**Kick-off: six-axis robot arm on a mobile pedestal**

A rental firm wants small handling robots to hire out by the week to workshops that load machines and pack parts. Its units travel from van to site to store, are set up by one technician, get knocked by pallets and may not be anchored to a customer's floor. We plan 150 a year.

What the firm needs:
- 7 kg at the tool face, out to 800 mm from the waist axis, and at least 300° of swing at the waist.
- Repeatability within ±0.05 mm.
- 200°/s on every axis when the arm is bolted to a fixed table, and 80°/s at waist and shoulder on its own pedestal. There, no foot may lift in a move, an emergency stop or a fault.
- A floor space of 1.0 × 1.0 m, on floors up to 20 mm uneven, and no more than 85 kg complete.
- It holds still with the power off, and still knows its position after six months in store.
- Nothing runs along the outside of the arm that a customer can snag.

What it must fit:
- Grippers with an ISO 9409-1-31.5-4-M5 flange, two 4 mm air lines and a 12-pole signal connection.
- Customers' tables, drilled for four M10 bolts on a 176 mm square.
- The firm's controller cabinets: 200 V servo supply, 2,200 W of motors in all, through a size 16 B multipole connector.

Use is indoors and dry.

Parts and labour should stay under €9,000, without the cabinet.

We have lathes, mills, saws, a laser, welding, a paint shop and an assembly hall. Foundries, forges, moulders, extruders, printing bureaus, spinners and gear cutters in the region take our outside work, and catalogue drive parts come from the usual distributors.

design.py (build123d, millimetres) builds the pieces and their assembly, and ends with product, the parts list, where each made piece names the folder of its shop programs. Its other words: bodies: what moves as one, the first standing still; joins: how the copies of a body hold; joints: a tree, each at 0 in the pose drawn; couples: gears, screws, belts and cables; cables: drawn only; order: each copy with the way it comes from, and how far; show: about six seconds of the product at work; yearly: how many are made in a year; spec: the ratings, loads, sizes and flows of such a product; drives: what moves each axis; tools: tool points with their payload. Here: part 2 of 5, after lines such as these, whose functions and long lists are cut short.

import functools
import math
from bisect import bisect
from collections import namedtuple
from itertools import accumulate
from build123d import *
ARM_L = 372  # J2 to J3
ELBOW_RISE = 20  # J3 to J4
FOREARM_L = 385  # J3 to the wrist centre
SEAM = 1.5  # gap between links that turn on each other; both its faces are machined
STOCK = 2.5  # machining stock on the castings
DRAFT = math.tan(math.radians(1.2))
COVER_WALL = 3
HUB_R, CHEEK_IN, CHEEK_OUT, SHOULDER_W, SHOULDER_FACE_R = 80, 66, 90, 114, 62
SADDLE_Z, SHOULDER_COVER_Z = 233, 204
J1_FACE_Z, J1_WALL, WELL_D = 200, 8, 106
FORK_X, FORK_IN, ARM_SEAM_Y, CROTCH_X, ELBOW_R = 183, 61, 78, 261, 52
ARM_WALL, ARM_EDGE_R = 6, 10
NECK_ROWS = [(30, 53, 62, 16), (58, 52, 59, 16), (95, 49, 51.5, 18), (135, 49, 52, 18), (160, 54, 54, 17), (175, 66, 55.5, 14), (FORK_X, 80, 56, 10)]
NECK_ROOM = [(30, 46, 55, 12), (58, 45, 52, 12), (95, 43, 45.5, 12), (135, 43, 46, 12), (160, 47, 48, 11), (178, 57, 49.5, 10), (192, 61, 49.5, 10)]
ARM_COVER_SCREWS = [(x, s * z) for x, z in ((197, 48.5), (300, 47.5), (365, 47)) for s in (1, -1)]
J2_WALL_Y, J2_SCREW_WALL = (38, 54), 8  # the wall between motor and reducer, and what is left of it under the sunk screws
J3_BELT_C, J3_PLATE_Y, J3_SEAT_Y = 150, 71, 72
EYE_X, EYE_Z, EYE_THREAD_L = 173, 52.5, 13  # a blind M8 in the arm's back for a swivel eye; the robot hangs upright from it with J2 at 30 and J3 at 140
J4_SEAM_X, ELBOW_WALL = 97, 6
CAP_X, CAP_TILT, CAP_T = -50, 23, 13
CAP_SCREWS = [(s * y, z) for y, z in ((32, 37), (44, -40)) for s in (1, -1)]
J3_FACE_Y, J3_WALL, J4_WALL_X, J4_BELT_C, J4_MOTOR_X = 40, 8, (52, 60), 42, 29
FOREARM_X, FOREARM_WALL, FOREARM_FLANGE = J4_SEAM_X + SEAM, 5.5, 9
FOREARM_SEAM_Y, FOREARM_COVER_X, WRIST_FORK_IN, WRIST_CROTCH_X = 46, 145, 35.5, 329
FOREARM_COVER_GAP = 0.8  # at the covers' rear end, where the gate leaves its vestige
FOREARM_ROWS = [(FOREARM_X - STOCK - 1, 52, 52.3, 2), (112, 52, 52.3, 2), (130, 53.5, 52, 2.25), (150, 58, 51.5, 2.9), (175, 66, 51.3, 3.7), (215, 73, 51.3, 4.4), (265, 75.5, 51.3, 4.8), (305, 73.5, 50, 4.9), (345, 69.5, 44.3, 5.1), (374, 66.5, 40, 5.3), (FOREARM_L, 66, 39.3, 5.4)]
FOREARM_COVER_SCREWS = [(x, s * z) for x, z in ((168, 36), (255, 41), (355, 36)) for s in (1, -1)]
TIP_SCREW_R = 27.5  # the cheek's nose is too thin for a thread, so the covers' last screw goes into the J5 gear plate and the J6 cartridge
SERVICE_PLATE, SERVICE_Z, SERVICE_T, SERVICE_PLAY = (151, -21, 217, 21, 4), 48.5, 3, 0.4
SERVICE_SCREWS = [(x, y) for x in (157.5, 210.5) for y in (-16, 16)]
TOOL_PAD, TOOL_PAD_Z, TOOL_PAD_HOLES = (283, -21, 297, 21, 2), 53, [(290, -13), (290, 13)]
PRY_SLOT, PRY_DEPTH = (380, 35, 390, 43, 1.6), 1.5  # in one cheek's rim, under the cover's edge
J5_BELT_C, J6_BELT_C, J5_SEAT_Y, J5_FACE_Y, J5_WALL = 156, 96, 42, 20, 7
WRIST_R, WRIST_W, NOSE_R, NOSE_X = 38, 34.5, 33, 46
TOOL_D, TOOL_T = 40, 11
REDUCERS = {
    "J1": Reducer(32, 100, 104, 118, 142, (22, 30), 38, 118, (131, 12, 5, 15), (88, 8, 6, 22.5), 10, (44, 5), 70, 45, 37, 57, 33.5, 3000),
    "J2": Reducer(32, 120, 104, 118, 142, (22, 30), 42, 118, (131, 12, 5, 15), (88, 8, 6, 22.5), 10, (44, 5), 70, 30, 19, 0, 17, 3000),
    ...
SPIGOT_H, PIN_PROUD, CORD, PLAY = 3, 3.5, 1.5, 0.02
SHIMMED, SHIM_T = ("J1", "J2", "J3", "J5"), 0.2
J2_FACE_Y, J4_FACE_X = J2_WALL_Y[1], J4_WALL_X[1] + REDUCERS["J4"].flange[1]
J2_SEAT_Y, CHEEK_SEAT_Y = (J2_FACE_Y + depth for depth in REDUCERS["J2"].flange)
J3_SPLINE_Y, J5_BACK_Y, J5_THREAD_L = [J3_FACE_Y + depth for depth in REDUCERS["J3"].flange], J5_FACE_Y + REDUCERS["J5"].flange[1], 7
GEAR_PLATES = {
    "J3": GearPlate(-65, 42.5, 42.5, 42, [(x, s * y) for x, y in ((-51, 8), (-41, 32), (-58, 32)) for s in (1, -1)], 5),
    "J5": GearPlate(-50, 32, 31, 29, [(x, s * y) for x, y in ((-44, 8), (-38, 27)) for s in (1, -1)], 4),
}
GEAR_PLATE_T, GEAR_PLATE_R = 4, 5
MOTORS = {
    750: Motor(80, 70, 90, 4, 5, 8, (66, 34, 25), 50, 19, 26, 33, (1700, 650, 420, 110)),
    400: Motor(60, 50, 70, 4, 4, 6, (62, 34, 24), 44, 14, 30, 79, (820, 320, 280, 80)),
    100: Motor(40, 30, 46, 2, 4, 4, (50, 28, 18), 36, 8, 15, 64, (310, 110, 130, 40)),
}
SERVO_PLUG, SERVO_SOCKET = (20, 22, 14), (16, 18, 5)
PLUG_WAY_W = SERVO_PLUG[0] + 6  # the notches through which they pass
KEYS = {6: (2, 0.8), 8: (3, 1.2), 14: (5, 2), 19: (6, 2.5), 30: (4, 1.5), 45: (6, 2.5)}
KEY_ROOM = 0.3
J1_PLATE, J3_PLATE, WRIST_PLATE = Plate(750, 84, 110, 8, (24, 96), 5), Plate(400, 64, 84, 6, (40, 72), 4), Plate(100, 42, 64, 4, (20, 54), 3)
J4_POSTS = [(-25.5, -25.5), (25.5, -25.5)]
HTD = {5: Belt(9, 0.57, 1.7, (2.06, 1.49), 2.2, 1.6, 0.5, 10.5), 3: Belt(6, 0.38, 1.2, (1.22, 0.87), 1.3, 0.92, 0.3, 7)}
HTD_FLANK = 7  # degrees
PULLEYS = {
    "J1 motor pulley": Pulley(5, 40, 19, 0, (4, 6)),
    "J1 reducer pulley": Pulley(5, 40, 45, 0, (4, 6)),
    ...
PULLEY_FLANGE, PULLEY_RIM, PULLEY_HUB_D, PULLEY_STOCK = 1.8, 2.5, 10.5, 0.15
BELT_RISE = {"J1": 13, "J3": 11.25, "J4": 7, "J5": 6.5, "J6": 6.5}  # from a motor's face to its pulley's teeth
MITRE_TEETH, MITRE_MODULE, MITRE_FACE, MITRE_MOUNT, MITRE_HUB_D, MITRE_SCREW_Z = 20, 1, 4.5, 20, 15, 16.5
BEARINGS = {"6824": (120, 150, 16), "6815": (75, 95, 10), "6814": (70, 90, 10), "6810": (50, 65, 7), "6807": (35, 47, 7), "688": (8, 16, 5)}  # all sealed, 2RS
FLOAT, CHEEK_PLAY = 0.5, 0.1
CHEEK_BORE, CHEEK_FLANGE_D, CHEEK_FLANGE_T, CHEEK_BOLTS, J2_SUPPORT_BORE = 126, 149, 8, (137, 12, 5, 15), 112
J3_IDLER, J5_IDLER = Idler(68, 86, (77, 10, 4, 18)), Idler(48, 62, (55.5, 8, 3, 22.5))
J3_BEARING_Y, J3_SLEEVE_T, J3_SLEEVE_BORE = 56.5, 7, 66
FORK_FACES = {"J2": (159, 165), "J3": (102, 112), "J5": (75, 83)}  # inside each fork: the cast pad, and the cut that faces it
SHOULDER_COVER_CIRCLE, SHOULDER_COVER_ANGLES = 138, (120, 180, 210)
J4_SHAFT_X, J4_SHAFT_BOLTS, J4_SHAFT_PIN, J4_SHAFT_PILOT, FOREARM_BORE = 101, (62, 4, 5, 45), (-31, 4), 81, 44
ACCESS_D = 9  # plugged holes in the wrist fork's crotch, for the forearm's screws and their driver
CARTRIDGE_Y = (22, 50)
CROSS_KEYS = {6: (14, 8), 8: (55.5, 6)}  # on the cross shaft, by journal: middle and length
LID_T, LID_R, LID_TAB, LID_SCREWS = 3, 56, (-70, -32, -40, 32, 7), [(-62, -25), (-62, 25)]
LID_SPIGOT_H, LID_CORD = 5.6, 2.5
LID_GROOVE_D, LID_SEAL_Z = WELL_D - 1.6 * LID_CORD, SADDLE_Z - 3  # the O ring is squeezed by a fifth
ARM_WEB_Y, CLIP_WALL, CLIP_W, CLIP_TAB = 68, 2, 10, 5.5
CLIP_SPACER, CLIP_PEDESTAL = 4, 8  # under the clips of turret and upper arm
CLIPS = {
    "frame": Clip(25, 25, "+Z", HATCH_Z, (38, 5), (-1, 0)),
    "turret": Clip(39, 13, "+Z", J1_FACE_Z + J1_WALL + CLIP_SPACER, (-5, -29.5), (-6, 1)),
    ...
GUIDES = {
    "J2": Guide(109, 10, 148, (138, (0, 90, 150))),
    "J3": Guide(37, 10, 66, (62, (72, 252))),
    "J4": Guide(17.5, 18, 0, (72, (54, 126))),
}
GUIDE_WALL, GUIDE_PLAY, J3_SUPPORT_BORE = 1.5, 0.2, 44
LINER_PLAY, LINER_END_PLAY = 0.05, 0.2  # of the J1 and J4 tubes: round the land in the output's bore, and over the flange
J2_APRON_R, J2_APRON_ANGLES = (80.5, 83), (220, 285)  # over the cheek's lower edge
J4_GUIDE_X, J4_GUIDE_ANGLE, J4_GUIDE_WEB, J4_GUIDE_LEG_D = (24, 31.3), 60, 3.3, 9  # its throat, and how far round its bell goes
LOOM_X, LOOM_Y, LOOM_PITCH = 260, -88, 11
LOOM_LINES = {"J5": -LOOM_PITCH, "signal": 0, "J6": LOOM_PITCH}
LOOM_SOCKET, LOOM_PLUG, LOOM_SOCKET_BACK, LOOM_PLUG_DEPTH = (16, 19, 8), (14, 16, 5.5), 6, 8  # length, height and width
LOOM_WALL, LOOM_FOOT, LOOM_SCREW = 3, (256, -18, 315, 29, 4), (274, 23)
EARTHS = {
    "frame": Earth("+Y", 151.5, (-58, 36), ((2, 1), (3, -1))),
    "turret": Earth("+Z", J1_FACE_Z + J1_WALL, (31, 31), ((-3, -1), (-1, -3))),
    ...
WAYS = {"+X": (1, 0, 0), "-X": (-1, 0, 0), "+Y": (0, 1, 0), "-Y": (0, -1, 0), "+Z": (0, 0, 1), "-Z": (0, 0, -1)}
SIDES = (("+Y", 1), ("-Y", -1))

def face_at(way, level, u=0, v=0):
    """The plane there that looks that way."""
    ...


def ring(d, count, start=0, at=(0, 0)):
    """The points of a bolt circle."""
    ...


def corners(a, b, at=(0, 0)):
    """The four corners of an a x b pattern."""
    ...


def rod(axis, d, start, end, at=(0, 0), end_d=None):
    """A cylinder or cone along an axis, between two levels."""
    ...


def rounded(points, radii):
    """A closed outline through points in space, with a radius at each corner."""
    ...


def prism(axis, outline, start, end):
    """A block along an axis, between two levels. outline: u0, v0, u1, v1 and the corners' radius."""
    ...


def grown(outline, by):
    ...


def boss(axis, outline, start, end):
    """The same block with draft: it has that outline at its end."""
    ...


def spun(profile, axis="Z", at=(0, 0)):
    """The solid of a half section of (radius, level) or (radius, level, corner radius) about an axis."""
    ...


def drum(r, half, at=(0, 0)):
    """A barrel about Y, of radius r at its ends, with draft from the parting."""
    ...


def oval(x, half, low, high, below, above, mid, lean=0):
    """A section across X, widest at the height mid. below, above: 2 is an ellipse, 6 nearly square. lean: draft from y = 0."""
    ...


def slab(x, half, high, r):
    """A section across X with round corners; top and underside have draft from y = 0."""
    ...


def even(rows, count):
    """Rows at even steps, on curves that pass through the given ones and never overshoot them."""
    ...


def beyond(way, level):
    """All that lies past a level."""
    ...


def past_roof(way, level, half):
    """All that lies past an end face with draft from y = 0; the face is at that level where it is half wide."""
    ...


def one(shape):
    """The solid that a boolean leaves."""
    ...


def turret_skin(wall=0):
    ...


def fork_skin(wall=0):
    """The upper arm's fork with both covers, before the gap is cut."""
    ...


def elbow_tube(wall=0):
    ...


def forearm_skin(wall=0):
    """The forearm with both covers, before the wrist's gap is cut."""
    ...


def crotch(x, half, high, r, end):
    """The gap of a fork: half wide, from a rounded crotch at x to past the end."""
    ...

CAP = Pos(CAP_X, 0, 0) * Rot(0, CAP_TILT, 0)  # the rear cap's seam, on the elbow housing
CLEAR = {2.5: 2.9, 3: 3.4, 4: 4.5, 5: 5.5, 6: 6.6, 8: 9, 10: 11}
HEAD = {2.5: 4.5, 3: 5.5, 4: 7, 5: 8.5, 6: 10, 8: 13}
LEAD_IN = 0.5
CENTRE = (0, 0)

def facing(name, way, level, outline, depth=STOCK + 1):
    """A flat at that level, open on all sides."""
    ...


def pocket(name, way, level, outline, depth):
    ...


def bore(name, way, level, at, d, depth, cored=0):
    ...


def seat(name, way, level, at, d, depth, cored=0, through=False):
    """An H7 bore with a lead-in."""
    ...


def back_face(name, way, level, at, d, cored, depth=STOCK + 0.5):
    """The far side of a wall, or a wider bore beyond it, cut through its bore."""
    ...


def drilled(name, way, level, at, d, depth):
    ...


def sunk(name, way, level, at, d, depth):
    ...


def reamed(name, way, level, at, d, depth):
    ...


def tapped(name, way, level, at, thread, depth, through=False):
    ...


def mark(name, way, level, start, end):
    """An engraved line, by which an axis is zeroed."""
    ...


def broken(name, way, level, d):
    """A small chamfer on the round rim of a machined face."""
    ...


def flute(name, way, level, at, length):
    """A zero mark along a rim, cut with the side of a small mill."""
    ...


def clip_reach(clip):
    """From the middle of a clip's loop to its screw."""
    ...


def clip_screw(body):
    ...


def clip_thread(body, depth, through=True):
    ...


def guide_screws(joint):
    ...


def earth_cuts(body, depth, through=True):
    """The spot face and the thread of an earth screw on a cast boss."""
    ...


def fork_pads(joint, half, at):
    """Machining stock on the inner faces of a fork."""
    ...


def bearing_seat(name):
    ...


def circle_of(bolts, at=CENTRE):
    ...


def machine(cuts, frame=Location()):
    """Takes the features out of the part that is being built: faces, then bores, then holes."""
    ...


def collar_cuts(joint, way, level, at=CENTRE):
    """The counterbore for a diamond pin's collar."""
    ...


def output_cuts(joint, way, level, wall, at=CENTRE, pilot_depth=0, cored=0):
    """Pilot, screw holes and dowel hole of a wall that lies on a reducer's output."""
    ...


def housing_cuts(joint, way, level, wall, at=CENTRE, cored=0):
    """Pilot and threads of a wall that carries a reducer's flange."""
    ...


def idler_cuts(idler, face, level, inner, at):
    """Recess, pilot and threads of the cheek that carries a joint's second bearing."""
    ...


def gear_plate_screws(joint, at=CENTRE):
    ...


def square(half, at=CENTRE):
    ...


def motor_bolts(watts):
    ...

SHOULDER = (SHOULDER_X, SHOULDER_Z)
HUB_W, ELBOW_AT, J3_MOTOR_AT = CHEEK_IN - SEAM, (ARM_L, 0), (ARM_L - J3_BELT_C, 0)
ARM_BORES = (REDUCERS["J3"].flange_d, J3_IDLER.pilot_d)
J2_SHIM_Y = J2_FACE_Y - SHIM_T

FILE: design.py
ARM_CUTS = [
    *(cut for (way, s), d in zip(SIDES, ARM_BORES) for cut in (
        facing("Hub face", way, s * HUB_W, square(HUB_R + 3)),
        facing("Cover face", way, s * ARM_SEAM_Y, (FORK_X - 8, -58, ARM_L + 56, 58, 0)),
        back_face("Inner face of the cheek", way, s * FORK_IN, ELBOW_AT, FORK_FACES["J3"][1], d),
        tapped("Cover screws", way, s * ARM_SEAM_Y, ARM_COVER_SCREWS, 3, 8),
    )),
    bore("J2 output face", "+Y", J2_FACE_Y + 4, CENTRE, REDUCERS["J2"].body_d + 4, 4 + SHIM_T, 64),
    *output_cuts("J2", "+Y", J2_SHIM_Y, J2_SHIM_Y - J2_WALL_Y[0], cored=64),
    tapped("J2 motor screws", "+Y", J2_SHIM_Y, motor_bolts(750), MOTORS[750].thread, J2_SHIM_Y - J2_WALL_Y[0], True),
    flute("J2 zero", "+Y", HUB_W, (HUB_R + 0.4, 0), 6),
    pocket("J3 motor pad", "+Y", ARM_SEAM_Y, (J3_MOTOR_AT[0] - 35, -43, J3_MOTOR_AT[0] + 35, 43, 6.5), ARM_SEAM_Y - J3_PLATE_Y),
    tapped("J3 motor plate screws", "+Y", J3_PLATE_Y, corners(*J3_PLATE.slots, J3_MOTOR_AT), J3_PLATE.thread, J3_PLATE_Y - FORK_IN, True),
    pocket("J3 gear plate pocket", "+Y", ARM_SEAM_Y, (ARM_L + GEAR_PLATES["J3"].start - 1, -GEAR_PLATES["J3"].half - 0.5, ARM_L, GEAR_PLATES["J3"].half + 0.5, GEAR_PLATE_R + 0.5), GEAR_PLATE_T),
    bore("J3 gear plate recess", "+Y", ARM_SEAM_Y, ELBOW_AT, ARM_BORES[0] + 2, GEAR_PLATE_T, ARM_BORES[0] - 6),
    seat("J3 spline seat", "+Y", J3_SPLINE_Y[1], ELBOW_AT, ARM_BORES[0], J3_SPLINE_Y[1] - FORK_IN + STOCK, ARM_BORES[0] - 6, True),
    tapped("J3 gear plate screws", "+Y", J3_SPLINE_Y[1], gear_plate_screws("J3", ELBOW_AT), GEAR_PLATES["J3"].thread, 9),
    seat("J2 bearing seat", "-Y", -HUB_W, CENTRE, bearing_seat("6824"), BEARINGS["6824"][2], 144),
    bore("J2 motor face", "-Y", J2_WALL_Y[0] - 4, CENTRE, 112, 4, 64),
    sunk("Heads of the J2 output screws", "-Y", J2_WALL_Y[0], circle_of(REDUCERS["J2"].out_bolts), 11, J2_WALL_Y[1] - J2_WALL_Y[0] - J2_SCREW_WALL),
    *idler_cuts(J3_IDLER, ARM_SEAM_Y, J3_SEAT_Y, FORK_IN, ELBOW_AT),
    tapped("Loom holder screws", "-Y", -ARM_WEB_Y, [clip_screw("upper arm"), LOOM_SCREW], 4, ARM_WEB_Y - FORK_IN, True),
    *earth_cuts("upper arm", -EARTHS["upper arm"].level - FORK_IN),
    mark("J3 zero", "-Z", 0.3 - ELBOW_R, (ARM_L, ARM_SEAM_Y - 2), (ARM_L, FORK_IN - 5)),  # meets the elbow's at J3 = 90
    sunk("Seat of the lifting eye", "+Z", EYE_Z + 5, [(EYE_X, 0)], 20, 5),
    tapped("Lifting eye", "+Z", EYE_Z, [(EYE_X, 0)], 8, EYE_THREAD_L),
]


@functools.cache
def arm_blank():
    with BuildPart() as blank:
        add(drum(HUB_R, HUB_W + STOCK))
        add(Solid.make_loft([slab(*row) for row in even(NECK_ROWS, 14)]))
        root = [e for e in blank.edges() if e.geom_type == GeomType.BSPLINE and all(abs(math.hypot((e @ t).X, (e @ t).Z) - HUB_R - 0.7) < 1 for t in (0, 0.5, 1))]
        fillet(root, 10)
        add(fork_skin() & prism("Y", square(500), -ARM_SEAM_Y - STOCK, ARM_SEAM_Y + STOCK))
    return one(blank.part)


@functools.cache
def arm_core():
    wall_in, wall_out = J2_WALL_Y[0] - 2, J2_WALL_Y[1] + 2
    end, x = CROTCH_X - ARM_WALL, J3_MOTOR_AT[0]
    with BuildPart() as core:
        add(Solid.make_loft([slab(*row) for row in even(NECK_ROOM, 12)]))
        add(rod("Y", 2 * HUB_R, wall_in, 70), mode=Mode.SUBTRACT)
        add(spun([(0, -90), (72, -90), (72, wall_in, 5), (32, wall_in), (32, wall_out), (72, wall_out, 5), (72, 90), (0, 90)], "Y"))  # hub
        add(Solid.extrude(Face(rounded([(188, -FORK_IN, -48), (end, -FORK_IN, -48), (end, -FORK_IN, 48), (188, -FORK_IN, 48)], [0, 19, 19, 0])), (0, 2 * FORK_IN, 0)))  # J3 motor's room
        add(rod("Z", 22, EYE_Z - EYE_THREAD_L - 6, 60, (EYE_X, 0)), mode=Mode.SUBTRACT)  # boss for the lifting eye
        add(prism("Y", (x - 32, -31.5, x + 32, 31.5, 5), -100, 100))  # motor and harness windows
        add(prism("Y", (x - PLUG_WAY_W / 2, 0, x + PLUG_WAY_W / 2, MOTORS[400].side / 2 + SERVO_PLUG[2] + 2, 4), 0, 100))  # way for the motor's plug
        add(prism("Y", (x - 32, -41, ARM_L - 20, 41, 8), -ARM_WEB_Y, -100) - [rod("Y", 2 * ELBOW_R, -110, 0, ELBOW_AT), rod("Y", 10, 0, EARTHS["upper arm"].level - 2, EARTHS["upper arm"].at)])  # harness pocket, with the earth boss
        add(prism("Y", (x + 40, -41, ARM_L + GEAR_PLATES["J3"].start - 7, 41, 8), ARM_WEB_Y, 100))  # belt pocket
        add(prism("Y", (x - 32, -31.5, ARM_L, 31.5, 5), ARM_SEAM_Y + STOCK + 1, 100))
        add(crotch(CROTCH_X, FORK_IN, 55, 25, ARM_L + 75) - fork_pads("J3", FORK_IN, ELBOW_AT))
        add([rod("Y", d - 6, 0, s * 100, ELBOW_AT) for (_, s), d in zip(SIDES, ARM_BORES)])
    return one(core.part)


def make_upper_arm():
    with BuildPart() as arm:
        add(arm_blank())
        add(arm_core(), mode=Mode.SUBTRACT)
        machine(ARM_CUTS)
    return arm.part


# ---------------------------------------------------------------- elbow housing: sand casting, parted at y = 0
ELBOW_W, J3_AT, J3_SHOULDER_Y, J4_MARK_Z = FORK_IN - SEAM, (0, -ELBOW_RISE), J3_BEARING_Y - BEARINGS["6814"][2], 6.5
J3_SHIM_Y = J3_FACE_Y - SHIM_T
ELBOW_CUTS = [
    *(facing("Boss face", way, s * ELBOW_W, square(ELBOW_R + 4, J3_AT)) for way, s in SIDES),
    seat("J3 gear bearing seat", "+Y", ELBOW_W, J3_AT, bearing_seat("6814"), ELBOW_W - J3_SHOULDER_Y, 84),
    bore("J3 flexspline recess", "+Y", J3_SHOULDER_Y, J3_AT, 84, J3_SHOULDER_Y - J3_SHIM_Y, 11),
    seat("J3 output pilot", "+Y", J3_SHIM_Y, J3_AT, REDUCERS["J3"].spigot_d, J3_WALL, 11, True),
    tapped("J3 output screws", "+Y", J3_SHIM_Y, circle_of(REDUCERS["J3"].out_bolts, J3_AT), REDUCERS["J3"].out_bolts[2], J3_WALL, True),
    reamed("J3 dowel", "+Y", J3_SHIM_Y, [(J3_AT[0] + REDUCERS["J3"].pin[0], J3_AT[1])], REDUCERS["J3"].pin[1], J3_WALL),
    flute("J3 zero", "+Y", ELBOW_W, (ELBOW_R + 0.4, J3_AT[1]), 4),
    seat("J3 bearing seat", "-Y", -ELBOW_W, J3_AT, bearing_seat("6810"), BEARINGS["6810"][2], 59),
    mark("J4 zero", "+Y", 52, (J4_SEAM_X - 13, J4_MARK_Z), (J4_SEAM_X + 4, J4_MARK_Z)),
    facing("Front face", "+X", J4_SEAM_X, square(56), 4.5),
    seat("J4 bearing seat", "+X", J4_SEAM_X, CENTRE, bearing_seat("6815"), BEARINGS["6815"][2], 85),
    bore("J4 reducer recess", "+X", J4_SEAM_X - BEARINGS["6815"][2], CENTRE, REDUCERS["J4"].flange_d + 1, J4_SEAM_X - BEARINGS["6815"][2] - J4_WALL_X[1], 56),
    *housing_cuts("J4", "+X", J4_WALL_X[1], J4_WALL_X[1] - J4_WALL_X[0], cored=56),
    bore("Way for the back-facing cutter", "+X", J4_WALL_X[0], CENTRE, REDUCERS["J4"].pilot_d - 1, STOCK, 56),
    back_face("J4 bracket face", "+X", J4_WALL_X[0], CENTRE, 89, REDUCERS["J4"].pilot_d - 1),
    tapped("J4 bracket, guide and earth screws", "+X", J4_WALL_X[1], [*J4_POSTS, *guide_screws("J4"), EARTHS["elbow"].at], 4, J4_WALL_X[1] - J4_WALL_X[0], True),
    clip_thread("elbow", 8),
]
CAP_CUTS = [facing("Cap face", "-X", 0, (-58, -86, 58, 64, 0), 4.5), tapped("Cap screws", "-X", 0, CAP_SCREWS, 3, 8)]  # in the frame CAP


@functools.cache
def elbow_blank():
    half = ELBOW_W + STOCK
    flare = [(ELBOW_R, half), (ELBOW_R + 0.3, 51, 14), (ELBOW_R + 5, 42)]
    with BuildPart() as blank:
        add(elbow_tube())
        add(spun([(0, half), *flare, (ELBOW_R + 5 + DRAFT * 42, 0), *((p[0], -p[1], *p[2:]) for p in flare[::-1]), (0, -half)], "Y", J3_AT))  # J3 bosses
        add([CAP * past_roof("-X", -2, 55), past_roof("+X", J4_SEAM_X + 2, 52)], mode=Mode.SUBTRACT)
    return one(blank.part)


@functools.cache
def elbow_core():
    wall_in, wall_out = J4_WALL_X[0] - 2, J4_WALL_X[1] + 2
    with BuildPart() as core:
        add(elbow_tube(ELBOW_WALL))
        add(beyond("+X", wall_in), mode=Mode.SUBTRACT)
        add(rod("Y", 98, J3_FACE_Y - J3_WALL, 70, J3_AT), mode=Mode.SUBTRACT)  # J3 output wall
        add([CAP * rod("X", 11, -4, 13, at) for at in CAP_SCREWS], mode=Mode.SUBTRACT)  # cap screw bosses
        add(spun([(0, 40), (28, 40), (28, wall_out), (42.5, wall_out), (42.5, 120), (0, 120)], "X"))
        add(spun([(0, -85), (29.5, -85), (29.5, -25), (5.5, -25), (5.5, J3_FACE_Y + 2), (39.5, J3_FACE_Y + 2), (39.5, J3_SHOULDER_Y + 2), (42, J3_SHOULDER_Y + 2), (42, 85), (0, 85)], "Y", J3_AT))
        (y, z), x = clip_screw("elbow"), CLIPS["elbow"].level
        add(prism("X", (y - 12, z - 5.5, y + 6, z + 28, 3), x, x + 8), mode=Mode.SUBTRACT)  # lug for the clip
    return one(core.part)


def make_elbow_housing():
    with BuildPart() as elbow:
        add(elbow_blank())
        add(elbow_core(), mode=Mode.SUBTRACT)
        machine(ELBOW_CUTS)
        machine(CAP_CUTS, CAP)
    return elbow.part


# ---------------------------------------------------------------- forearm: sand casting, parted at y = 0
WRIST_AT, FOREARM_SIDE = (FOREARM_L, 0), 6
WRIST_MOTOR_AT = {"+Y": (FOREARM_L - J5_BELT_C, 0), "-Y": (FOREARM_L - J6_BELT_C, 0)}
FOREARM_BORES = (REDUCERS["J5"].body_d, J5_IDLER.pilot_d)
FOREARM_CUTS = [
    *(cut for (way, s), d in zip(SIDES, FOREARM_BORES) for cut in (
        pocket("Cover face", way, s * (FOREARM_SEAM_Y + 14), (FOREARM_COVER_X, -62, FOREARM_L + 52, 62, 10), 14),
        back_face("Inner face of the cheek", way, s * WRIST_FORK_IN, WRIST_AT, FORK_FACES["J5"][1], d),
        tapped("Motor plate screws", way, s * FOREARM_SEAM_Y, corners(*WRIST_PLATE.slots, WRIST_MOTOR_AT[way]), WRIST_PLATE.thread, FOREARM_SIDE, True),
        tapped("Cover screws", way, s * FOREARM_SEAM_Y, FOREARM_COVER_SCREWS[:4], 3, FOREARM_SIDE, True),
        tapped("Cover screws in the cheek", way, s * FOREARM_SEAM_Y, FOREARM_COVER_SCREWS[4:], 3, 7),
    )),
    seat("J5 reducer pilot", "+Y", FOREARM_SEAM_Y, WRIST_AT, FOREARM_BORES[0], FOREARM_SEAM_Y - WRIST_FORK_IN + STOCK, FOREARM_BORES[0] - 6, True),
    tapped("J5 gear plate screws", "+Y", FOREARM_SEAM_Y, gear_plate_screws("J5", WRIST_AT), GEAR_PLATES["J5"].thread, 7),
    mark("J4 zero", "+Y", 51.6, (FOREARM_X + 10, J4_MARK_Z), (FOREARM_X - 4, J4_MARK_Z)),
    *idler_cuts(J5_IDLER, FOREARM_SEAM_Y, J5_SEAT_Y, WRIST_FORK_IN, WRIST_AT),
    tapped("Earth screw", "-Y", -FOREARM_SEAM_Y, [EARTHS["forearm"].at], 4, FOREARM_SIDE, True),
    pocket("Pry slot", "-Y", -FOREARM_SEAM_Y, PRY_SLOT, PRY_DEPTH),
    facing("Rear face", "-X", FOREARM_X, square(55), 4.5),
    broken("Rim of the rear face", "-X", FOREARM_X, 2 * FOREARM_ROWS[0][1]),
    seat("J4 shaft pilot", "-X", FOREARM_X, CENTRE, J4_SHAFT_PILOT, J4_SHAFT_X - FOREARM_X, 38),
    bore("Harness way", "-X", J4_SHAFT_X, CENTRE, FOREARM_BORE, FOREARM_FLANGE + STOCK, 38),
    back_face("Seat of the J4 screws", "-X", J4_SHAFT_X + FOREARM_FLANGE, CENTRE, 73, FOREARM_BORE),
    drilled("J4 shaft screws", "-X", J4_SHAFT_X, circle_of(J4_SHAFT_BOLTS), CLEAR[J4_SHAFT_BOLTS[2]], FOREARM_FLANGE),
    reamed("J4 shaft dowel", "-X", J4_SHAFT_X, [(J4_SHAFT_PIN[0], 0)], J4_SHAFT_PIN[1], FOREARM_FLANGE),
    pocket("Service plate seat", "+Z", SERVICE_Z + 4, grown(SERVICE_PLATE, SERVICE_PLAY), 4),
    tapped("Service plate screws", "+Z", SERVICE_Z, SERVICE_SCREWS, 3, 7.5, True),
    facing("Tool pad", "+Z", TOOL_PAD_Z, grown((*TOOL_PAD[:4], 0), 1)),
    tapped("Tool pad threads", "+Z", TOOL_PAD_Z, TOOL_PAD_HOLES, 4, 7),
    *(mark("J5 zero", "+Z", 37.9, (FOREARM_L - 1, s * 33), (FOREARM_L - 1, s * 42)) for _, s in SIDES),
]
FOREARM_JIG_CUTS = [drilled("Access holes", "+X", WRIST_CROTCH_X + 1, circle_of(J4_SHAFT_BOLTS), ACCESS_D, FOREARM_WALL + 3), clip_thread("forearm", 8)]


@functools.cache
def forearm_blank():
    with BuildPart() as blank:
        add(forearm_skin())
        add([prism("Y", (FOREARM_COVER_X + 1.5, -70, 500, 70, 0), s * (FOREARM_SEAM_Y + STOCK), s * 90) for s in (1, -1)], mode=Mode.SUBTRACT)
        add(past_roof("-X", FOREARM_X - 2, 52), mode=Mode.SUBTRACT)
        add([boss("Y", (TOOL_PAD[0], 47, TOOL_PAD[2], TOOL_PAD_Z + 2, 0.5), 0, y) for y in TOOL_PAD[1:4:2]])
    return one(blank.part)


@functools.cache
def forearm_core():
    inner = FOREARM_SEAM_Y - FOREARM_SIDE
    with BuildPart() as core:
        add(forearm_skin(FOREARM_WALL))
        add(beyond("+X", WRIST_CROTCH_X), mode=Mode.SUBTRACT)
        add(beyond("-X", J4_SHAFT_X + FOREARM_FLANGE + 2), mode=Mode.SUBTRACT)
        add([prism("Y", (FOREARM_COVER_X - 7, -70, 500, 70, 5), s * inner, s * 90) for s in (1, -1)], mode=Mode.SUBTRACT)
        add(crotch(WRIST_CROTCH_X - FOREARM_WALL, 45, 50 - FOREARM_WALL, 28 - FOREARM_WALL, 500), mode=Mode.SUBTRACT)
        add([prism("Z", grown(SERVICE_PLATE, 1), 41, 60), prism("Z", grown(TOOL_PAD, 0.5), 41, 60)], mode=Mode.SUBTRACT)  # pads under the threads
        add(prism("Z", (160, -15.5, 205, 15.5, 5), 35, 70))  # service opening
        add([prism("Y", (x - 23, -21.5, x + 23, 21.5, 4), -70, 70) for x, _ in WRIST_MOTOR_AT.values()])  # motor windows
        add([prism("Y", (x - 45, -PLUG_WAY_W / 2, x, PLUG_WAY_W / 2, 0), 0, s * 70) for (x, _), (_, s) in zip(WRIST_MOTOR_AT.values(), SIDES)])  # ways for the motors' connectors
        add(prism("Y", (153, -24, 196, 24, 8), -70, 70))  # hand windows
        (x, z), y = clip_screw("forearm"), CLIPS["forearm"].level
        add(prism("Y", (x - 7, -60, x + 7, z + 6, 3), y, y + 8), mode=Mode.SUBTRACT)  # lug for the clip
        add(rod("X", 38, FOREARM_X - 25, FOREARM_X + 20))
        add(crotch(WRIST_CROTCH_X, WRIST_FORK_IN, 50, 28, FOREARM_L + 60) - fork_pads("J5", WRIST_FORK_IN, WRIST_AT))
        add([rod("Y", d - 6, 0, s * 70, WRIST_AT) for (_, s), d in zip(SIDES, FOREARM_BORES)])
    return core.part


def make_forearm():
    with BuildPart() as forearm:
        add(forearm_blank())
        add(forearm_core(), mode=Mode.SUBTRACT)
        machine(FOREARM_CUTS + FOREARM_JIG_CUTS)
    return forearm.part


# ---------------------------------------------------------------- wrist body: sand casting, parted at y = 0
PLUG_BOSS_X, GEAR_ROOM_D, J6_PILOT_L = -WRIST_R - 2, 42, 12

WRIST_CUTS = [
    *(facing("Side face", way, s * WRIST_W, square(WRIST_R + 2)) for way, s in SIDES),
    bore("J5 reducer recess", "+Y", WRIST_W, CENTRE, REDUCERS["J5"].body_d + 2, WRIST_W - J5_FACE_Y + SHIM_T, 11),
    *output_cuts("J5", "+Y", J5_FACE_Y - SHIM_T, J5_WALL - SHIM_T, cored=11),
    seat("J5 bearing seat", "-Y", -WRIST_W, CENTRE, bearing_seat("6807"), BEARINGS["6807"][2], 37),
    bore("Gear room", "-Y", BEARINGS["6807"][2] - WRIST_W, CENTRE, GEAR_ROOM_D, WRIST_W - BEARINGS["6807"][2] + J5_FACE_Y - J5_WALL, 11),
    facing("Nose face", "+X", NOSE_X, square(NOSE_R + 2)),
    seat("J6 reducer pilot", "+X", NOSE_X, CENTRE, REDUCERS["J6"].pilot_d, J6_PILOT_L, 19),
    bore("Mitre gear way", "+X", NOSE_X - J6_PILOT_L, CENTRE, 24, NOSE_X - J6_PILOT_L - 16, 19),
    tapped("J6 reducer screws", "+X", NOSE_X, circle_of(REDUCERS["J6"].bolts), REDUCERS["J6"].bolts[2], 7),
    mark("J5 zero", "+Z", 37.8, (0, 23), (0, 37)),
    *(mark("J5 limit", "+Z", 37, (x, -27), (x, -37)) for x in (-8, 8)),
    mark("J6 zero", "+Z", NOSE_R, (37, 0), (NOSE_X + 2, 0)),
    tapped("Grease plug", "-X", PLUG_BOSS_X, [CENTRE], 5, -PLUG_BOSS_X - GEAR_ROOM_D / 2, True),
]


@functools.cache
def wrist_blank():
    with BuildPart() as blank:
        add(drum(WRIST_R - 0.4, WRIST_W + STOCK))
        add(rod("X", 2 * NOSE_R, 0, NOSE_X + 4) - past_roof("+X", NOSE_X + 2, NOSE_R))
        add(rod("X", 15, PLUG_BOSS_X + 4, PLUG_BOSS_X, end_d=13))
    return one(blank.part)


@functools.cache
def wrist_core():
    wall_in, wall_out = J5_FACE_Y - J5_WALL - 2, J5_FACE_Y + 2
    with BuildPart() as core:
        add(spun([(0, -55), (18.5, -55), (18.5, wall_in), (5.5, wall_in), (5.5, wall_out), (30, wall_out), (30, 55), (0, 55)], "Y"))
        add(spun([(0, 0), (9.5, 0), (9.5, NOSE_X - J6_PILOT_L + 2), (19.5, NOSE_X - J6_PILOT_L + 2), (19.5, 68), (0, 68)], "X"))
    return one(core.part)


def make_wrist_body():
    with BuildPart() as wrist:
        add(wrist_blank())
        add(wrist_core(), mode=Mode.SUBTRACT)
        machine(WRIST_CUTS)
    return wrist.part


# ---------------------------------------------------------------- covers, painted: those of upper arm and forearm are moulded, the others sintered
def screw_wells(way, level, seat_level, points, thread=3):
    """The holes of a cover's screws: clearance up to the seat, and a well for the head above it."""
    out, r, head = sum(WAYS[way]), CLEAR[thread] / 2, HEAD[thread] / 2 + 0.4
    return [spun([(0, level - out), (r, level - out), (r, seat_level), (head, seat_level), (head + 0.6, level + 50 * out), (0, level + 50 * out)], way, at) for at in points]


def screw_bosses(level, points):
    """The bosses round those wells, with draft."""
    return [rod("Y", 9.6, level - 2, level + 48, at, 11.6) for at in points]


def cover_screws(at=CENTRE):
    """Those of the shoulder covers: on the rear half, clear of the harness"""
    return [ring(SHOULDER_COVER_CIRCLE, 1, angle, at)[0] for angle in SHOULDER_COVER_ANGLES]


SHOULDER_COVER_SCREWS = cover_screws(SHOULDER)
SHOULDER_SCREW_Y, ARM_SCREW_Y, FOREARM_SCREW_Y, CAP_SCREW_X = 96, 88, 50, -6
TIP_SCREW, TIP_BOSS_Y, TIP_SCREW_Y = (FOREARM_L + TIP_SCREW_R, 0), J5_BACK_Y + GEAR_PLATE_T, 56.5


def make_left_shoulder_cover():
    flange = CHEEK_SEAT_Y + CHEEK_FLANGE_T
    with BuildPart() as room:
        add(turret_skin(COVER_WALL) & prism("Y", (-150, SHOULDER_COVER_Z + 0.3 + COVER_WALL, 150, 450, 0), CHEEK_OUT - 1, 130))
        add([rod("Y", 10, flange, 130, at) for at in SHOULDER_COVER_SCREWS], mode=Mode.SUBTRACT)
    with BuildPart() as cover:
        add(turret_skin() & prism("Y", (-150, SHOULDER_COVER_Z + 0.3, 150, 450, 0), CHEEK_OUT, 130))
        add(room.part, mode=Mode.SUBTRACT)
        add(screw_wells("+Y", flange, SHOULDER_SCREW_Y, SHOULDER_COVER_SCREWS), mode=Mode.SUBTRACT)
    return cover.part


def make_right_shoulder_cover():
    with BuildPart() as cover:
        add(mirror(make_left_shoulder_cover(), Plane.XZ, mode=Mode.PRIVATE))
    return cover.part


def rim_notches(r, level, points=ARM_COVER_SCREWS):
    """The notches in which a cover's screws lie, open to its rim, or the bosses round them."""
    return [boss("Y", (x - r, min(z - r, 2 * z), x + r, max(z + r, 2 * z), r - 0.2), level + 48, level) for x, z in points]


@functools.cache
def arm_cover_body():
    """The cover before it is hollowed."""
    with BuildPart() as body:
        add(fork_skin() & beyond("+Y", ARM_SEAM_Y))
        add(screw_wells("+Y", ARM_SEAM_Y, ARM_SCREW_Y, ARM_COVER_SCREWS), mode=Mode.SUBTRACT)
        add(rim_notches(3.3, ARM_SCREW_Y), mode=Mode.SUBTRACT)
    return body.part


@functools.cache
def arm_cover_room():
    with BuildPart() as room:
        add(fork_skin(COVER_WALL) & beyond("+Y", ARM_SEAM_Y - 1))
        bevel = room.faces().sort_by(Axis.X)[0]
        fillet(bevel.edges().sort_by(Axis.Y)[1:], COVER_WALL / 2)
        add(rim_notches(4.9, ARM_SEAM_Y - 2), mode=Mode.SUBTRACT)
    return one(room.part)


def make_upper_arm_cover():
    with BuildPart() as cover:
        add(arm_cover_body())
        add(arm_cover_room(), mode=Mode.SUBTRACT)
    return cover.part


def forearm_side(wall=0):
    """The bulge of the forearm's side, from an end face with draft."""
    return forearm_skin(wall) & boss("Y", (FOREARM_COVER_X + FOREARM_COVER_GAP + wall + 44 * DRAFT, -70, 500, 70, 1), FOREARM_SEAM_Y - wall / 3, FOREARM_SEAM_Y + 44)


@functools.cache
def forearm_cover_body():
    with BuildPart() as body:
        add(forearm_side())
        add(screw_wells("+Y", FOREARM_SEAM_Y, FOREARM_SCREW_Y, FOREARM_COVER_SCREWS), mode=Mode.SUBTRACT)
        add(rim_notches(3.3, FOREARM_SCREW_Y, FOREARM_COVER_SCREWS[4:]), mode=Mode.SUBTRACT)  # at the cheek the wells would leave a feather edge, and are opened to the rim
        add(screw_wells("+Y", TIP_BOSS_Y + 1, TIP_SCREW_Y, [TIP_SCREW]), mode=Mode.SUBTRACT)
    return body.part


@functools.cache
def forearm_cover_room():
    with BuildPart() as room:
        add(forearm_side(COVER_WALL))
        add(screw_bosses(FOREARM_SEAM_Y, FOREARM_COVER_SCREWS), mode=Mode.SUBTRACT)
        add([rod("Y", 9.6, TIP_BOSS_Y, TIP_BOSS_Y + 25, TIP_SCREW, 10.6), boss("Y", (TIP_SCREW[0] + 3, -1, TIP_SCREW[0] + 12, 1, 0.2), TIP_BOSS_Y + 25, TIP_BOSS_Y + 0.5)], mode=Mode.SUBTRACT)  # the last boss, and its rib to the wall
    return one(room.part)


def make_forearm_cover():
    with BuildPart() as cover:
        add(forearm_cover_body())
        add(forearm_cover_room(), mode=Mode.SUBTRACT)
    return cover.part


def cap_dome(wall=0):
    """The elbow's rear cap, in the frame CAP."""
    lean, (half, low, high) = math.tan(math.radians(CAP_TILT)), (55.5 - wall, wall - 78, 60.7 - wall)
    deep, sections = CAP_T - wall, []
    for turn in (0, 15, 30, 45, 60, 75):
        x = -deep * math.sin(math.radians(turn)) / math.sin(math.radians(75))
        inset = (10 - wall) * (1 - math.cos(math.radians(turn)))
        sections.append(oval(x, half - inset, low + inset, high - inset + lean * x, 2.9, 2, lean * x / 2))
    return Solid.make_loft(sections)


def make_rear_cap():
    with BuildPart() as cap:
        add(cap_dome())
        add(Pos(0.2, 0, 0) * cap_dome(COVER_WALL) - [rod("X", 10, 1, -20, at) for at in CAP_SCREWS], mode=Mode.SUBTRACT)
        add(screw_wells("-X", 0, CAP_SCREW_X, CAP_SCREWS), mode=Mode.SUBTRACT)
    return cap.part


def make_saddle_lid():
    """Overlaps the J1 output's well, and seals in its bore by an O ring, which needs no clamping. Its screws are behind the arm's hub; lifted, it slides out to the rear."""
    r, low, groove = WELL_D / 2 - 0.3, SADDLE_Z - LID_SPIGOT_H, [LID_SEAL_Z + s * 0.66 * LID_CORD for s in (-1, 1)]
    with BuildPart() as lid:
        add([rod("Z", 2 * LID_R, SADDLE_Z, SADDLE_Z + LID_T), prism("Z", LID_TAB, SADDLE_Z, SADDLE_Z + LID_T)])
        add(spun([(r - 4, SADDLE_Z), (r - 4, low, 1), (r, low, 0.5), (r, groove[0]), (LID_GROOVE_D / 2, groove[0]), (LID_GROOVE_D / 2, groove[1]), (r, groove[1]), (r, SADDLE_Z)]))
        machine([drilled("Screws", "+Z", SADDLE_Z + LID_T, LID_SCREWS, CLEAR[3], LID_T)])
    return lid.part


# ---------------------------------------------------------------- turned pieces
# A section is (outside, inside): each a list of (diameter, level), rising along Z.
def turned(outside, inside=()):
    """Revolves such a section into the part that is being built."""
    inner = inside or [(0, outside[0][1]), (0, outside[-1][1])]
    add(spun([(d / 2, z) for d, z in (*outside, *inner[::-1])]))


def stepped(*steps, way=1, ends=(LEAD_IN, LEAD_IN), edge=LEAD_IN):
    """A turned side from steps of (diameter, from, to), with each outer corner chamfered. way: 1 outside, -1 inside."""
    points = []
    for k, (d, start, end) in enumerate(steps):
        first = ends[0] if k == 0 else edge * (way * (d - steps[k - 1][0]) > 2 * edge)
        last = ends[1] if k == len(steps) - 1 else edge * (way * (d - steps[k + 1][0]) > 2 * edge)
        points += [(d - 2 * way * first, start), (d, start + first)] if first else [(d, start)]
        points += [(d, end - last), (d - 2 * way * last, end)] if last else [(d, end)]
    return points


def bored(*steps, ends=(LEAD_IN, LEAD_IN)):
    return stepped(*steps, way=-1, ends=ends)


def journal(name):
    """The diameter that slips into a bearing's inner ring, which no anvil reaches once the bearing is in its seat."""
    return BEARINGS[name][0] - PLAY


def ring_shoulder(name):
    """The diameter of a shaft's shoulder that touches a bearing's inner ring only."""
    inner, outer, _ = BEARINGS[name]
    return round(inner + 0.28 * (outer - inner))


def flange_holes(bolts, thick):
    return drilled("Flange screws", "+Z", thick, circle_of(bolts), CLEAR[bolts[2]], thick)


COVER_THREADS = {way: tapped("Cover screws", "+Z", CHEEK_FLANGE_T, [(x, -s * y) for x, y in cover_screws()], 3, CHEEK_FLANGE_T, True) for way, s in SIDES}
# The ring that clamps the J2 reducer's flange to its cheek and carries the cover
J2_FLANGE = (stepped((CHEEK_FLANGE_D, 0, CHEEK_FLANGE_T)), bored((REDUCERS["J2"].pilot_d + CHEEK_PLAY, 0, CHEEK_FLANGE_T), ends=(LEAD_IN, 2)))
J2_FLANGE_CUTS = [flange_holes(REDUCERS["J2"].bolts, CHEEK_FLANGE_T), COVER_THREADS["+Y"]]
J2_REACH = CHEEK_SEAT_Y - HUB_W
# The J2 motor comes out through the support's bore
J2_SUPPORT = (
    stepped((journal("6824"), -J2_REACH - BEARINGS["6824"][2], FLOAT - J2_REACH), (CHEEK_BORE - CHEEK_PLAY, FLOAT - J2_REACH, 0), (CHEEK_FLANGE_D, 0, CHEEK_FLANGE_T)),
    bored((J2_SUPPORT_BORE, -J2_REACH - BEARINGS["6824"][2], CHEEK_FLANGE_T), ends=(1.5, 6)),
)
J2_SUPPORT_WALL = 3  # its screws are sunk, to let the harness pass over them
J2_SUPPORT_CUTS = [sunk("Heads", "+Z", CHEEK_FLANGE_T, circle_of(CHEEK_BOLTS), 9, CHEEK_FLANGE_T - J2_SUPPORT_WALL), flange_holes(CHEEK_BOLTS, J2_SUPPORT_WALL), COVER_THREADS["-Y"]]
J2_SUPPORT_CUTS += [tapped("Guide screws", "+Z", CHEEK_FLANGE_T, guide_screws("J2"), 3, CHEEK_FLANGE_T, True)]
J3_REACH, J3_FLANGE_T = J3_SEAT_Y - ELBOW_W, ARM_SEAM_Y - J3_SEAT_Y
J3_SUPPORT = (
    stepped((journal("6810"), -J3_REACH - BEARINGS["6810"][2], -J3_REACH), (ring_shoulder("6810"), -J3_REACH, -10), (J3_IDLER.pilot_d - CHEEK_PLAY, -10, 0), (J3_IDLER.flange_d, 0, J3_FLANGE_T)),
    bored((J3_SUPPORT_BORE, -J3_REACH - BEARINGS["6810"][2], J3_FLANGE_T), ends=(1.5, 6)),
)
J3_SUPPORT_CUTS = [flange_holes(J3_IDLER.bolts, J3_FLANGE_T), tapped("Guide screws", "+Z", J3_FLANGE_T, guide_screws("J3"), 3, 8)]
# Under J3's circular spline, round the flexspline: the journal of the gear side's bearing
J3_SLEEVE_Z = (J3_SHOULDER_Y - J3_SPLINE_Y[0], J3_BEARING_Y - J3_SPLINE_Y[0])
J3_SLEEVE = (
    stepped((journal("6814"), *J3_SLEEVE_Z), (ring_shoulder("6814"), J3_SLEEVE_Z[1], -J3_SLEEVE_T), (REDUCERS["J3"].flange_d - PLAY, -J3_SLEEVE_T, 0), edge=0.3),
    bored((J3_SLEEVE_BORE, J3_SLEEVE_Z[0], -SPIGOT_H - 0.5), (REDUCERS["J3"].body_d, -SPIGOT_H - 0.5, 0)),
)
J3_SLEEVE_CUTS = [tapped("Spline screws", "+Z", 0, circle_of(REDUCERS["J3"].bolts), REDUCERS["J3"].bolts[2], -J3_SLEEVE_Z[1], True)]
J4_SHAFT_L, J4_SHAFT_WALL = J4_SHAFT_X - J4_FACE_X, 10
J4_SHAFT = (
    stepped((journal("6815"), 0, J4_SEAM_X + FLOAT - J4_FACE_X), (J4_SHAFT_PILOT - PLAY, J4_SEAM_X + FLOAT - J4_FACE_X, J4_SHAFT_L)),
    bored((REDUCERS["J4"].spigot_d, 0, SPIGOT_H + 2), (REDUCERS["J4"].shaft_bore, SPIGOT_H + 2, J4_SHAFT_L), ends=(LEAD_IN, 3)),
)
J4_SHAFT_CUTS = [
    sunk("Heads of the J4 output screws", "+Z", J4_SHAFT_L, circle_of(REDUCERS["J4"].out_bolts), 7.5, J4_SHAFT_L - J4_SHAFT_WALL),
    drilled("J4 output screws", "+Z", J4_SHAFT_WALL, circle_of(REDUCERS["J4"].out_bolts), CLEAR[4], J4_SHAFT_WALL),
    reamed("J4 dowel", "+Z", J4_SHAFT_L, [(REDUCERS["J4"].pin[0], 0)], REDUCERS["J4"].pin[1], J4_SHAFT_L),
    *collar_cuts("J4", "-Z", 0),
    reamed("Forearm dowel", "+Z", J4_SHAFT_L, [(J4_SHAFT_PIN[0], 0)], J4_SHAFT_PIN[1], J4_SHAFT_L),
    tapped("Forearm screws", "+Z", J4_SHAFT_L, circle_of(J4_SHAFT_BOLTS), J4_SHAFT_BOLTS[2], 12.5),
]
J5_REACH, J5_FLANGE_T = J5_SEAT_Y - WRIST_W, TIP_BOSS_Y - J5_SEAT_Y
CARTRIDGE_ENDS = [y - J5_SEAT_Y for y in CARTRIDGE_Y]
CARTRIDGE = (
    stepped((28, CARTRIDGE_ENDS[0], -J5_REACH - BEARINGS["6807"][2]), (journal("6807"), -J5_REACH - BEARINGS["6807"][2], FLOAT - J5_REACH), (ring_shoulder("6807"), FLOAT - J5_REACH, -6), (J5_IDLER.pilot_d - CHEEK_PLAY, -6, 0), (J5_IDLER.flange_d, 0, J5_FLANGE_T)),
    bored((bearing_seat("688"), CARTRIDGE_ENDS[0], CARTRIDGE_ENDS[0] + BEARINGS["688"][2]), (13, CARTRIDGE_ENDS[0] + BEARINGS["688"][2], CARTRIDGE_ENDS[1] - BEARINGS["688"][2]), (bearing_seat("688"), CARTRIDGE_ENDS[1] - BEARINGS["688"][2], CARTRIDGE_ENDS[1])),
)
CARTRIDGE_CUTS = [flange_holes(J5_IDLER.bolts, J5_FLANGE_T), tapped("Cover screw", "+Z", J5_FLANGE_T, [(TIP_SCREW_R, 0)], 3, J5_FLANGE_T, True)]
CROSS_END, MITRE_BORE = FOREARM_SEAM_Y + BELT_RISE["J6"] + HTD[3].face, REDUCERS["J6"].shaft_d
CROSS_SHAFT = (stepped((MITRE_BORE - PLAY, 8, MITRE_MOUNT), (ring_shoulder("688"), MITRE_MOUNT, CARTRIDGE_Y[0]), (journal("688"), CARTRIDGE_Y[0], CROSS_END)), [])
KEY_FLOOR = {d: d / 2 + KEYS[d][1] - KEYS[d][0] for d in CROSS_KEYS}  # from the axis
# ISO 9409-1-31.5-4-M5: a 40 h8 spigot, a 20 H7 recess, four M5 and a 5 H7 pin hole on a 31.5 circle
TOOL_FLANGE = (stepped((TOOL_D, 0, TOOL_T)), bored((REDUCERS["J6"].spigot_d, 0, TOOL_T - 6), (20, TOOL_T - 6, TOOL_T)))
TOOL_SCREWS, TOOL_WALL = circle_of(REDUCERS["J6"].out_bolts)[1:], 6.5
TOOL_FLANGE_CUTS = [
    sunk("Heads of the J6 output screws", "+Z", TOOL_T, TOOL_SCREWS, 7.5, TOOL_T - TOOL_WALL),
    drilled("J6 output screws", "+Z", TOOL_WALL, TOOL_SCREWS, CLEAR[4], TOOL_WALL),
    reamed("Pin hole", "+Z", TOOL_T, [(REDUCERS["J6"].pin[0], 0)], REDUCERS["J6"].pin[1], TOOL_T),
    tapped("Tool threads", "+Z", TOOL_T, ring(31.5, 4, 45), 5, TOOL_T, True),
    flute("J6 zero", "+Z", TOOL_T, (0, TOOL_D / 2 + 0.5), 4.5),
]


def tube_section(joint, length, wall, gap, on=0):
    """The acetal sleeve that keeps the harness off a hollow reducer's input shaft. A land centres it in the output's bore,
    and its flange is trapped on the output's spigot with end play, so that the output screws clamp metal only. on: where it ends, if it lines the next bore too."""
    gear, top = REDUCERS[joint], SPIGOT_H + 2 - LINER_END_PLAY
    d = gear.shaft_bore - 2 * gap
    stem = stepped((d, -length, -gear.out_depth - 2 * LEAD_IN), ends=(0.2, 0))  # a cone leads from it to the land
    outside = [(gear.shaft_bore - LINER_PLAY, -gear.out_depth, SPIGOT_H), (gear.spigot_d - 0.2, SPIGOT_H, top), *[(gear.shaft_bore - 0.2, top, on)] * bool(on)]
    return stem + stepped(*outside, ends=(0, 0.3)), bored((d - 2 * wall, -length, on or top), ends=(0.4, 0.6 if on else 1.5))


J1_TUBE, J4_TUBE = tube_section("J1", 62, 1.5, 0.5), tube_section("J4", 52, 1.1, 0.4, J4_SHAFT_L + 1)


def turned_piece(section, cuts=()):
    with BuildPart() as piece:
        turned(*section)
        machine(cuts)
    return piece.part


def make_j2_flange():
    return turned_piece(J2_FLANGE, J2_FLANGE_CUTS)


def make_j2_support():
    return turned_piece(J2_SUPPORT, J2_SUPPORT_CUTS)


def make_j3_support():
    return turned_piece(J3_SUPPORT, J3_SUPPORT_CUTS)


def make_j3_bearing_sleeve():
    return turned_piece(J3_SLEEVE, J3_SLEEVE_CUTS)


def make_j4_shaft():
    return turned_piece(J4_SHAFT, J4_SHAFT_CUTS)


def make_j6_cartridge():
    return turned_piece(CARTRIDGE, CARTRIDGE_CUTS)


def make_cross_shaft():
    with BuildPart() as shaft:
        turned(*CROSS_SHAFT)
        for d, (middle, length) in CROSS_KEYS.items():
            with BuildSketch(face_at("+X", KEY_FLOOR[d], 0, middle)):
                SlotOverall(length, KEYS[d][0], rotation=90)
            extrude(amount=d, mode=Mode.SUBTRACT)
    return shaft.part


def make_tool_flange():
    return turned_piece(TOOL_FLANGE, TOOL_FLANGE_CUTS)


def make_j1_tube():
    return turned_piece(J1_TUBE)


def make_j4_tube():
    return turned_piece(J4_TUBE)


# ---------------------------------------------------------------- harness guides and holder, sintered
def bell_mouth(joint, bore_d, start, face):
    """The half section of a side support's liner, from its throat round the bell and the flange, back to its outside at the start."""
    guide, r, top = GUIDES[joint], bore_d / 2 - GUIDE_PLAY, face + GUIDE_WALL
    return [(guide.throat / 2, top, guide.bell), (guide.flange_d / 2, top, 1), (guide.flange_d / 2, face), (r + 5.8, face), (r, face - 5.8), (r, start, 0.3)]


def make_j2_guide():
    """Lines the J2 support, and covers its face and the cheek's lower edge, over which the loop swings."""
    start, top, (inner, outer) = -J2_REACH - BEARINGS["6824"][2], CHEEK_FLANGE_T + GUIDE_WALL, J2_APRON_R
    lap = GUIDES["J2"].flange_d / 2 - 2
    apron = rounded([(r, 0, z) for r, z in ((lap, CHEEK_FLANGE_T), (inner, CHEEK_FLANGE_T), (inner, top - 6), (outer, top - 6), (outer, top), (lap, top))], [0, 1.5, 1, 1, 4, 0])
    with BuildPart() as guide:
        add(spun([*bell_mouth("J2", J2_SUPPORT_BORE, start, CHEEK_FLANGE_T), (GUIDES["J2"].throat / 2, start, 0.8)]))
        add(Rot(0, 0, J2_APRON_ANGLES[0]) * Solid.revolve(Face(apron), J2_APRON_ANGLES[1] - J2_APRON_ANGLES[0], Axis.Z))
        add([rod("Z", 12, CHEEK_FLANGE_T, top, at) for at in COVER_THREADS["-Y"].at], mode=Mode.SUBTRACT)  # round the cover's bosses
        machine([drilled("Screws", "+Z", top, guide_screws("J2"), CLEAR[3], GUIDE_WALL)])
    return guide.part


def make_j3_guide():
    """Lines the J3 support, and flares at both ends."""
    start, throat = -J3_REACH - BEARINGS["6810"][2] - 1.5, GUIDES["J3"].throat / 2
    with BuildPart() as guide:
        add(spun([*bell_mouth("J3", J3_SUPPORT_BORE, start, J3_FLANGE_T), (J3_SUPPORT_BORE / 2 - 1.3, start, 0.8), (throat, start + 6, GUIDES["J3"].bell)]))
        add([rod("Z", 8, J3_FLANGE_T, J3_FLANGE_T + GUIDE_WALL, at) for at in guide_screws("J3")])
        machine([drilled("Screws", "+Z", J3_FLANGE_T + GUIDE_WALL, guide_screws("J3"), CLEAR[3], GUIDE_WALL)])
    return guide.part


def make_j4_guide():
    """A trumpet that stands still before the J4 tube. It carries the harness's bend, and its throat, narrower than the tube, keeps the harness off the tube's turning end."""
    (start, end), r, bell, wall = J4_GUIDE_X, GUIDES["J4"].throat / 2, GUIDES["J4"].bell, 2
    curve = lambda radius, turn: (start - radius * math.sin(math.radians(turn)), r + bell - radius * math.cos(math.radians(turn)))
    with BuildPart() as guide:
        with BuildSketch() as section:
            with BuildLine():
                Polyline(curve(bell, 0), (end, r), (end, r + wall), curve(bell - wall, 0))
                for radius in (bell, bell - wall):
                    ThreePointArc(*(curve(radius, J4_GUIDE_ANGLE * k / 2) for k in range(3)))
                Line(curve(bell, J4_GUIDE_ANGLE), curve(bell - wall, J4_GUIDE_ANGLE))
            make_face()
            fillet([*section.vertices().sort_by(Axis.X)[:2], section.vertices().group_by(Axis.X)[-1].sort_by(Axis.Y)[0]], 0.8)
        revolve(axis=Axis.X)
        with BuildSketch(Plane.YZ.offset(end - J4_GUIDE_WEB)):
            for at in guide_screws("J4"):
                SlotCenterPoint([v / 2 for v in at], at, J4_GUIDE_LEG_D)
            Circle(r + 1, mode=Mode.SUBTRACT)
        extrude(amount=J4_GUIDE_WEB)
        add([rod("X", J4_GUIDE_LEG_D, end, J4_WALL_X[0], at) for at in guide_screws("J4")])
        machine([drilled("Screws", "-X", end - J4_GUIDE_WEB, guide_screws("J4"), CLEAR[4], J4_WALL_X[0] - end + J4_GUIDE_WEB)])
    return guide.part


def make_loom_holder():
    """Bridges the J4 line on the upper arm's web. The three loom sockets snap into its wall, and the clip stands on its far end."""
    (_, high, wide), clip, foot = LOOM_SOCKET, CLIPS["upper arm"], -ARM_WEB_Y - 2
    half, ends = -LOOM_FOOT[1], (LOOM_X, LOOM_X + LOOM_WALL)
    with BuildPart() as holder:
        add(prism("Y", LOOM_FOOT, -ARM_WEB_Y, foot))
        add(prism("X", (LOOM_Y - high / 2 - 2, -half, foot + 2, half, 1.5), *ends))
        add(prism("Y", (clip.at[0] - CLIP_W / 2, -5, clip.at[0] + CLIP_W / 2, clip_reach(clip) + 5, 2), foot, clip.level))
        add([prism("X", (LOOM_Y - high / 2 - 0.1, z - wide / 2 - 0.1, LOOM_Y + high / 2 + 0.1, z + wide / 2 + 0.1, 0), *ends) for z in LOOM_LINES.values()], mode=Mode.SUBTRACT)
        add(prism("X", (-ARM_WEB_Y - 9, -4.5, 0, 4.5, 3), LOOM_FOOT[0], clip.at[0] - 2 * CLIP_W), mode=Mode.SUBTRACT)
        machine([drilled("Screws", "-Y", clip.level, [clip_screw("upper arm"), LOOM_SCREW], CLEAR[4], CLIP_PEDESTAL)])
    return holder.part


# ---------------------------------------------------------------- pulleys, whose teeth stand on z = 0
def tip_radius(pulley):
    return round(pulley.pitch * pulley.teeth / math.tau - HTD[pulley.pitch].offset, 2)


def keyway(d, start, end):
    """What a broach takes out of a hub for that shaft, on +X."""
    width, high = KEYS[d]
    return prism("Z", (0, -width / 2, d / 2 + high + KEY_ROOM, width / 2, 0), start, end)


def pulley_section(pulley):
    d, face, back = 2 * (tip_radius(pulley) + PULLEY_STOCK), HTD[pulley.pitch].face, -PULLEY_FLANGE
    hub = [(PULLEY_HUB_D, back - pulley.hub), (PULLEY_HUB_D, back)] if pulley.hub else []
    rim = round(d + 2 * PULLEY_RIM)
    return [*hub, (rim, back), (rim, -0.5), (d + 1.7, 0), (d, 0), (d, face - 0.4), (d - 0.8, face)], bored((pulley.bore, back - pulley.hub, face), ends=(0.3, 0.3))


def tooth_pitch(pulley):
    """One pitch of the rim about the groove on +X, anticlockwise from the middle of a tooth: points, each with the radius of the arc that ends there; the root's is negative."""
    belt, r, lean = HTD[pulley.pitch], tip_radius(pulley), math.radians(HTD_FLANK)
    along, off, root = Vector(math.cos(lean), math.sin(lean)), Vector(-math.sin(lean), math.cos(lean)), Vector(r - belt.depth + belt.root, 0)
    foot = root + off * (belt.root + belt.tip)
    tip = foot + along * (math.sqrt(foot.dot(along) ** 2 + (r - belt.tip) ** 2 - foot.length ** 2) - foot.dot(along))  # the centre of the tip's radius
    side = [root + off * belt.root, tip - off * belt.tip, tip.normalized() * r, Vector(*ring(2 * r, 1, 180 / pulley.teeth)[0])]
    points = [(p.X, -p.Y) for p in side[::-1]] + [(p.X, p.Y) for p in side]
    return list(zip(points, (0, r, belt.tip, 0, -belt.root, 0, belt.tip, r)))


def pulley(name):
    size = PULLEYS[name]
    belt, r, pitch = HTD[size.pitch], tip_radius(size), tooth_pitch(size)
    with BuildLine() as tooth:
        for (start, _), (end, radius) in zip(pitch, pitch[1:]):
            RadiusArc(start, end, -radius) if radius else Line(start, end)
    with BuildPart() as wheel:
        turned(*pulley_section(size))
        with BuildSketch():
            Circle(r + PULLEY_RIM)
            add(Face(Wire([Rot(0, 0, 360 * k / size.teeth) * edge for k in range(size.teeth) for edge in tooth.edges()])), mode=Mode.SUBTRACT)
        extrude(amount=belt.face, mode=Mode.SUBTRACT)
        add(keyway(size.bore, -5, 20), mode=Mode.SUBTRACT)
        add(rod("X", size.screw[0], 0, -r - 0.5, (0, belt.face / 2)), mode=Mode.SUBTRACT)  # set screw
    return wheel.part


def make_j1_motor_pulley():
    return pulley("J1 motor pulley")


def make_j1_reducer_pulley():
    return pulley("J1 reducer pulley")


def make_j3_pulley():
    return pulley("J3 pulley")


def make_j4_reducer_pulley():
    return pulley("J4 reducer pulley")


def make_wrist_pulley():
    return pulley("Wrist pulley")


# ---------------------------------------------------------------- milled pieces
def motor_cuts(watts, thick):
    motor = MOTORS[watts]
    return [seat("Motor pilot", "+Z", thick, CENTRE, motor.pilot_d, thick, through=True), tapped("Motor screws", "+Z", thick, motor_bolts(watts), motor.thread, thick, True)]
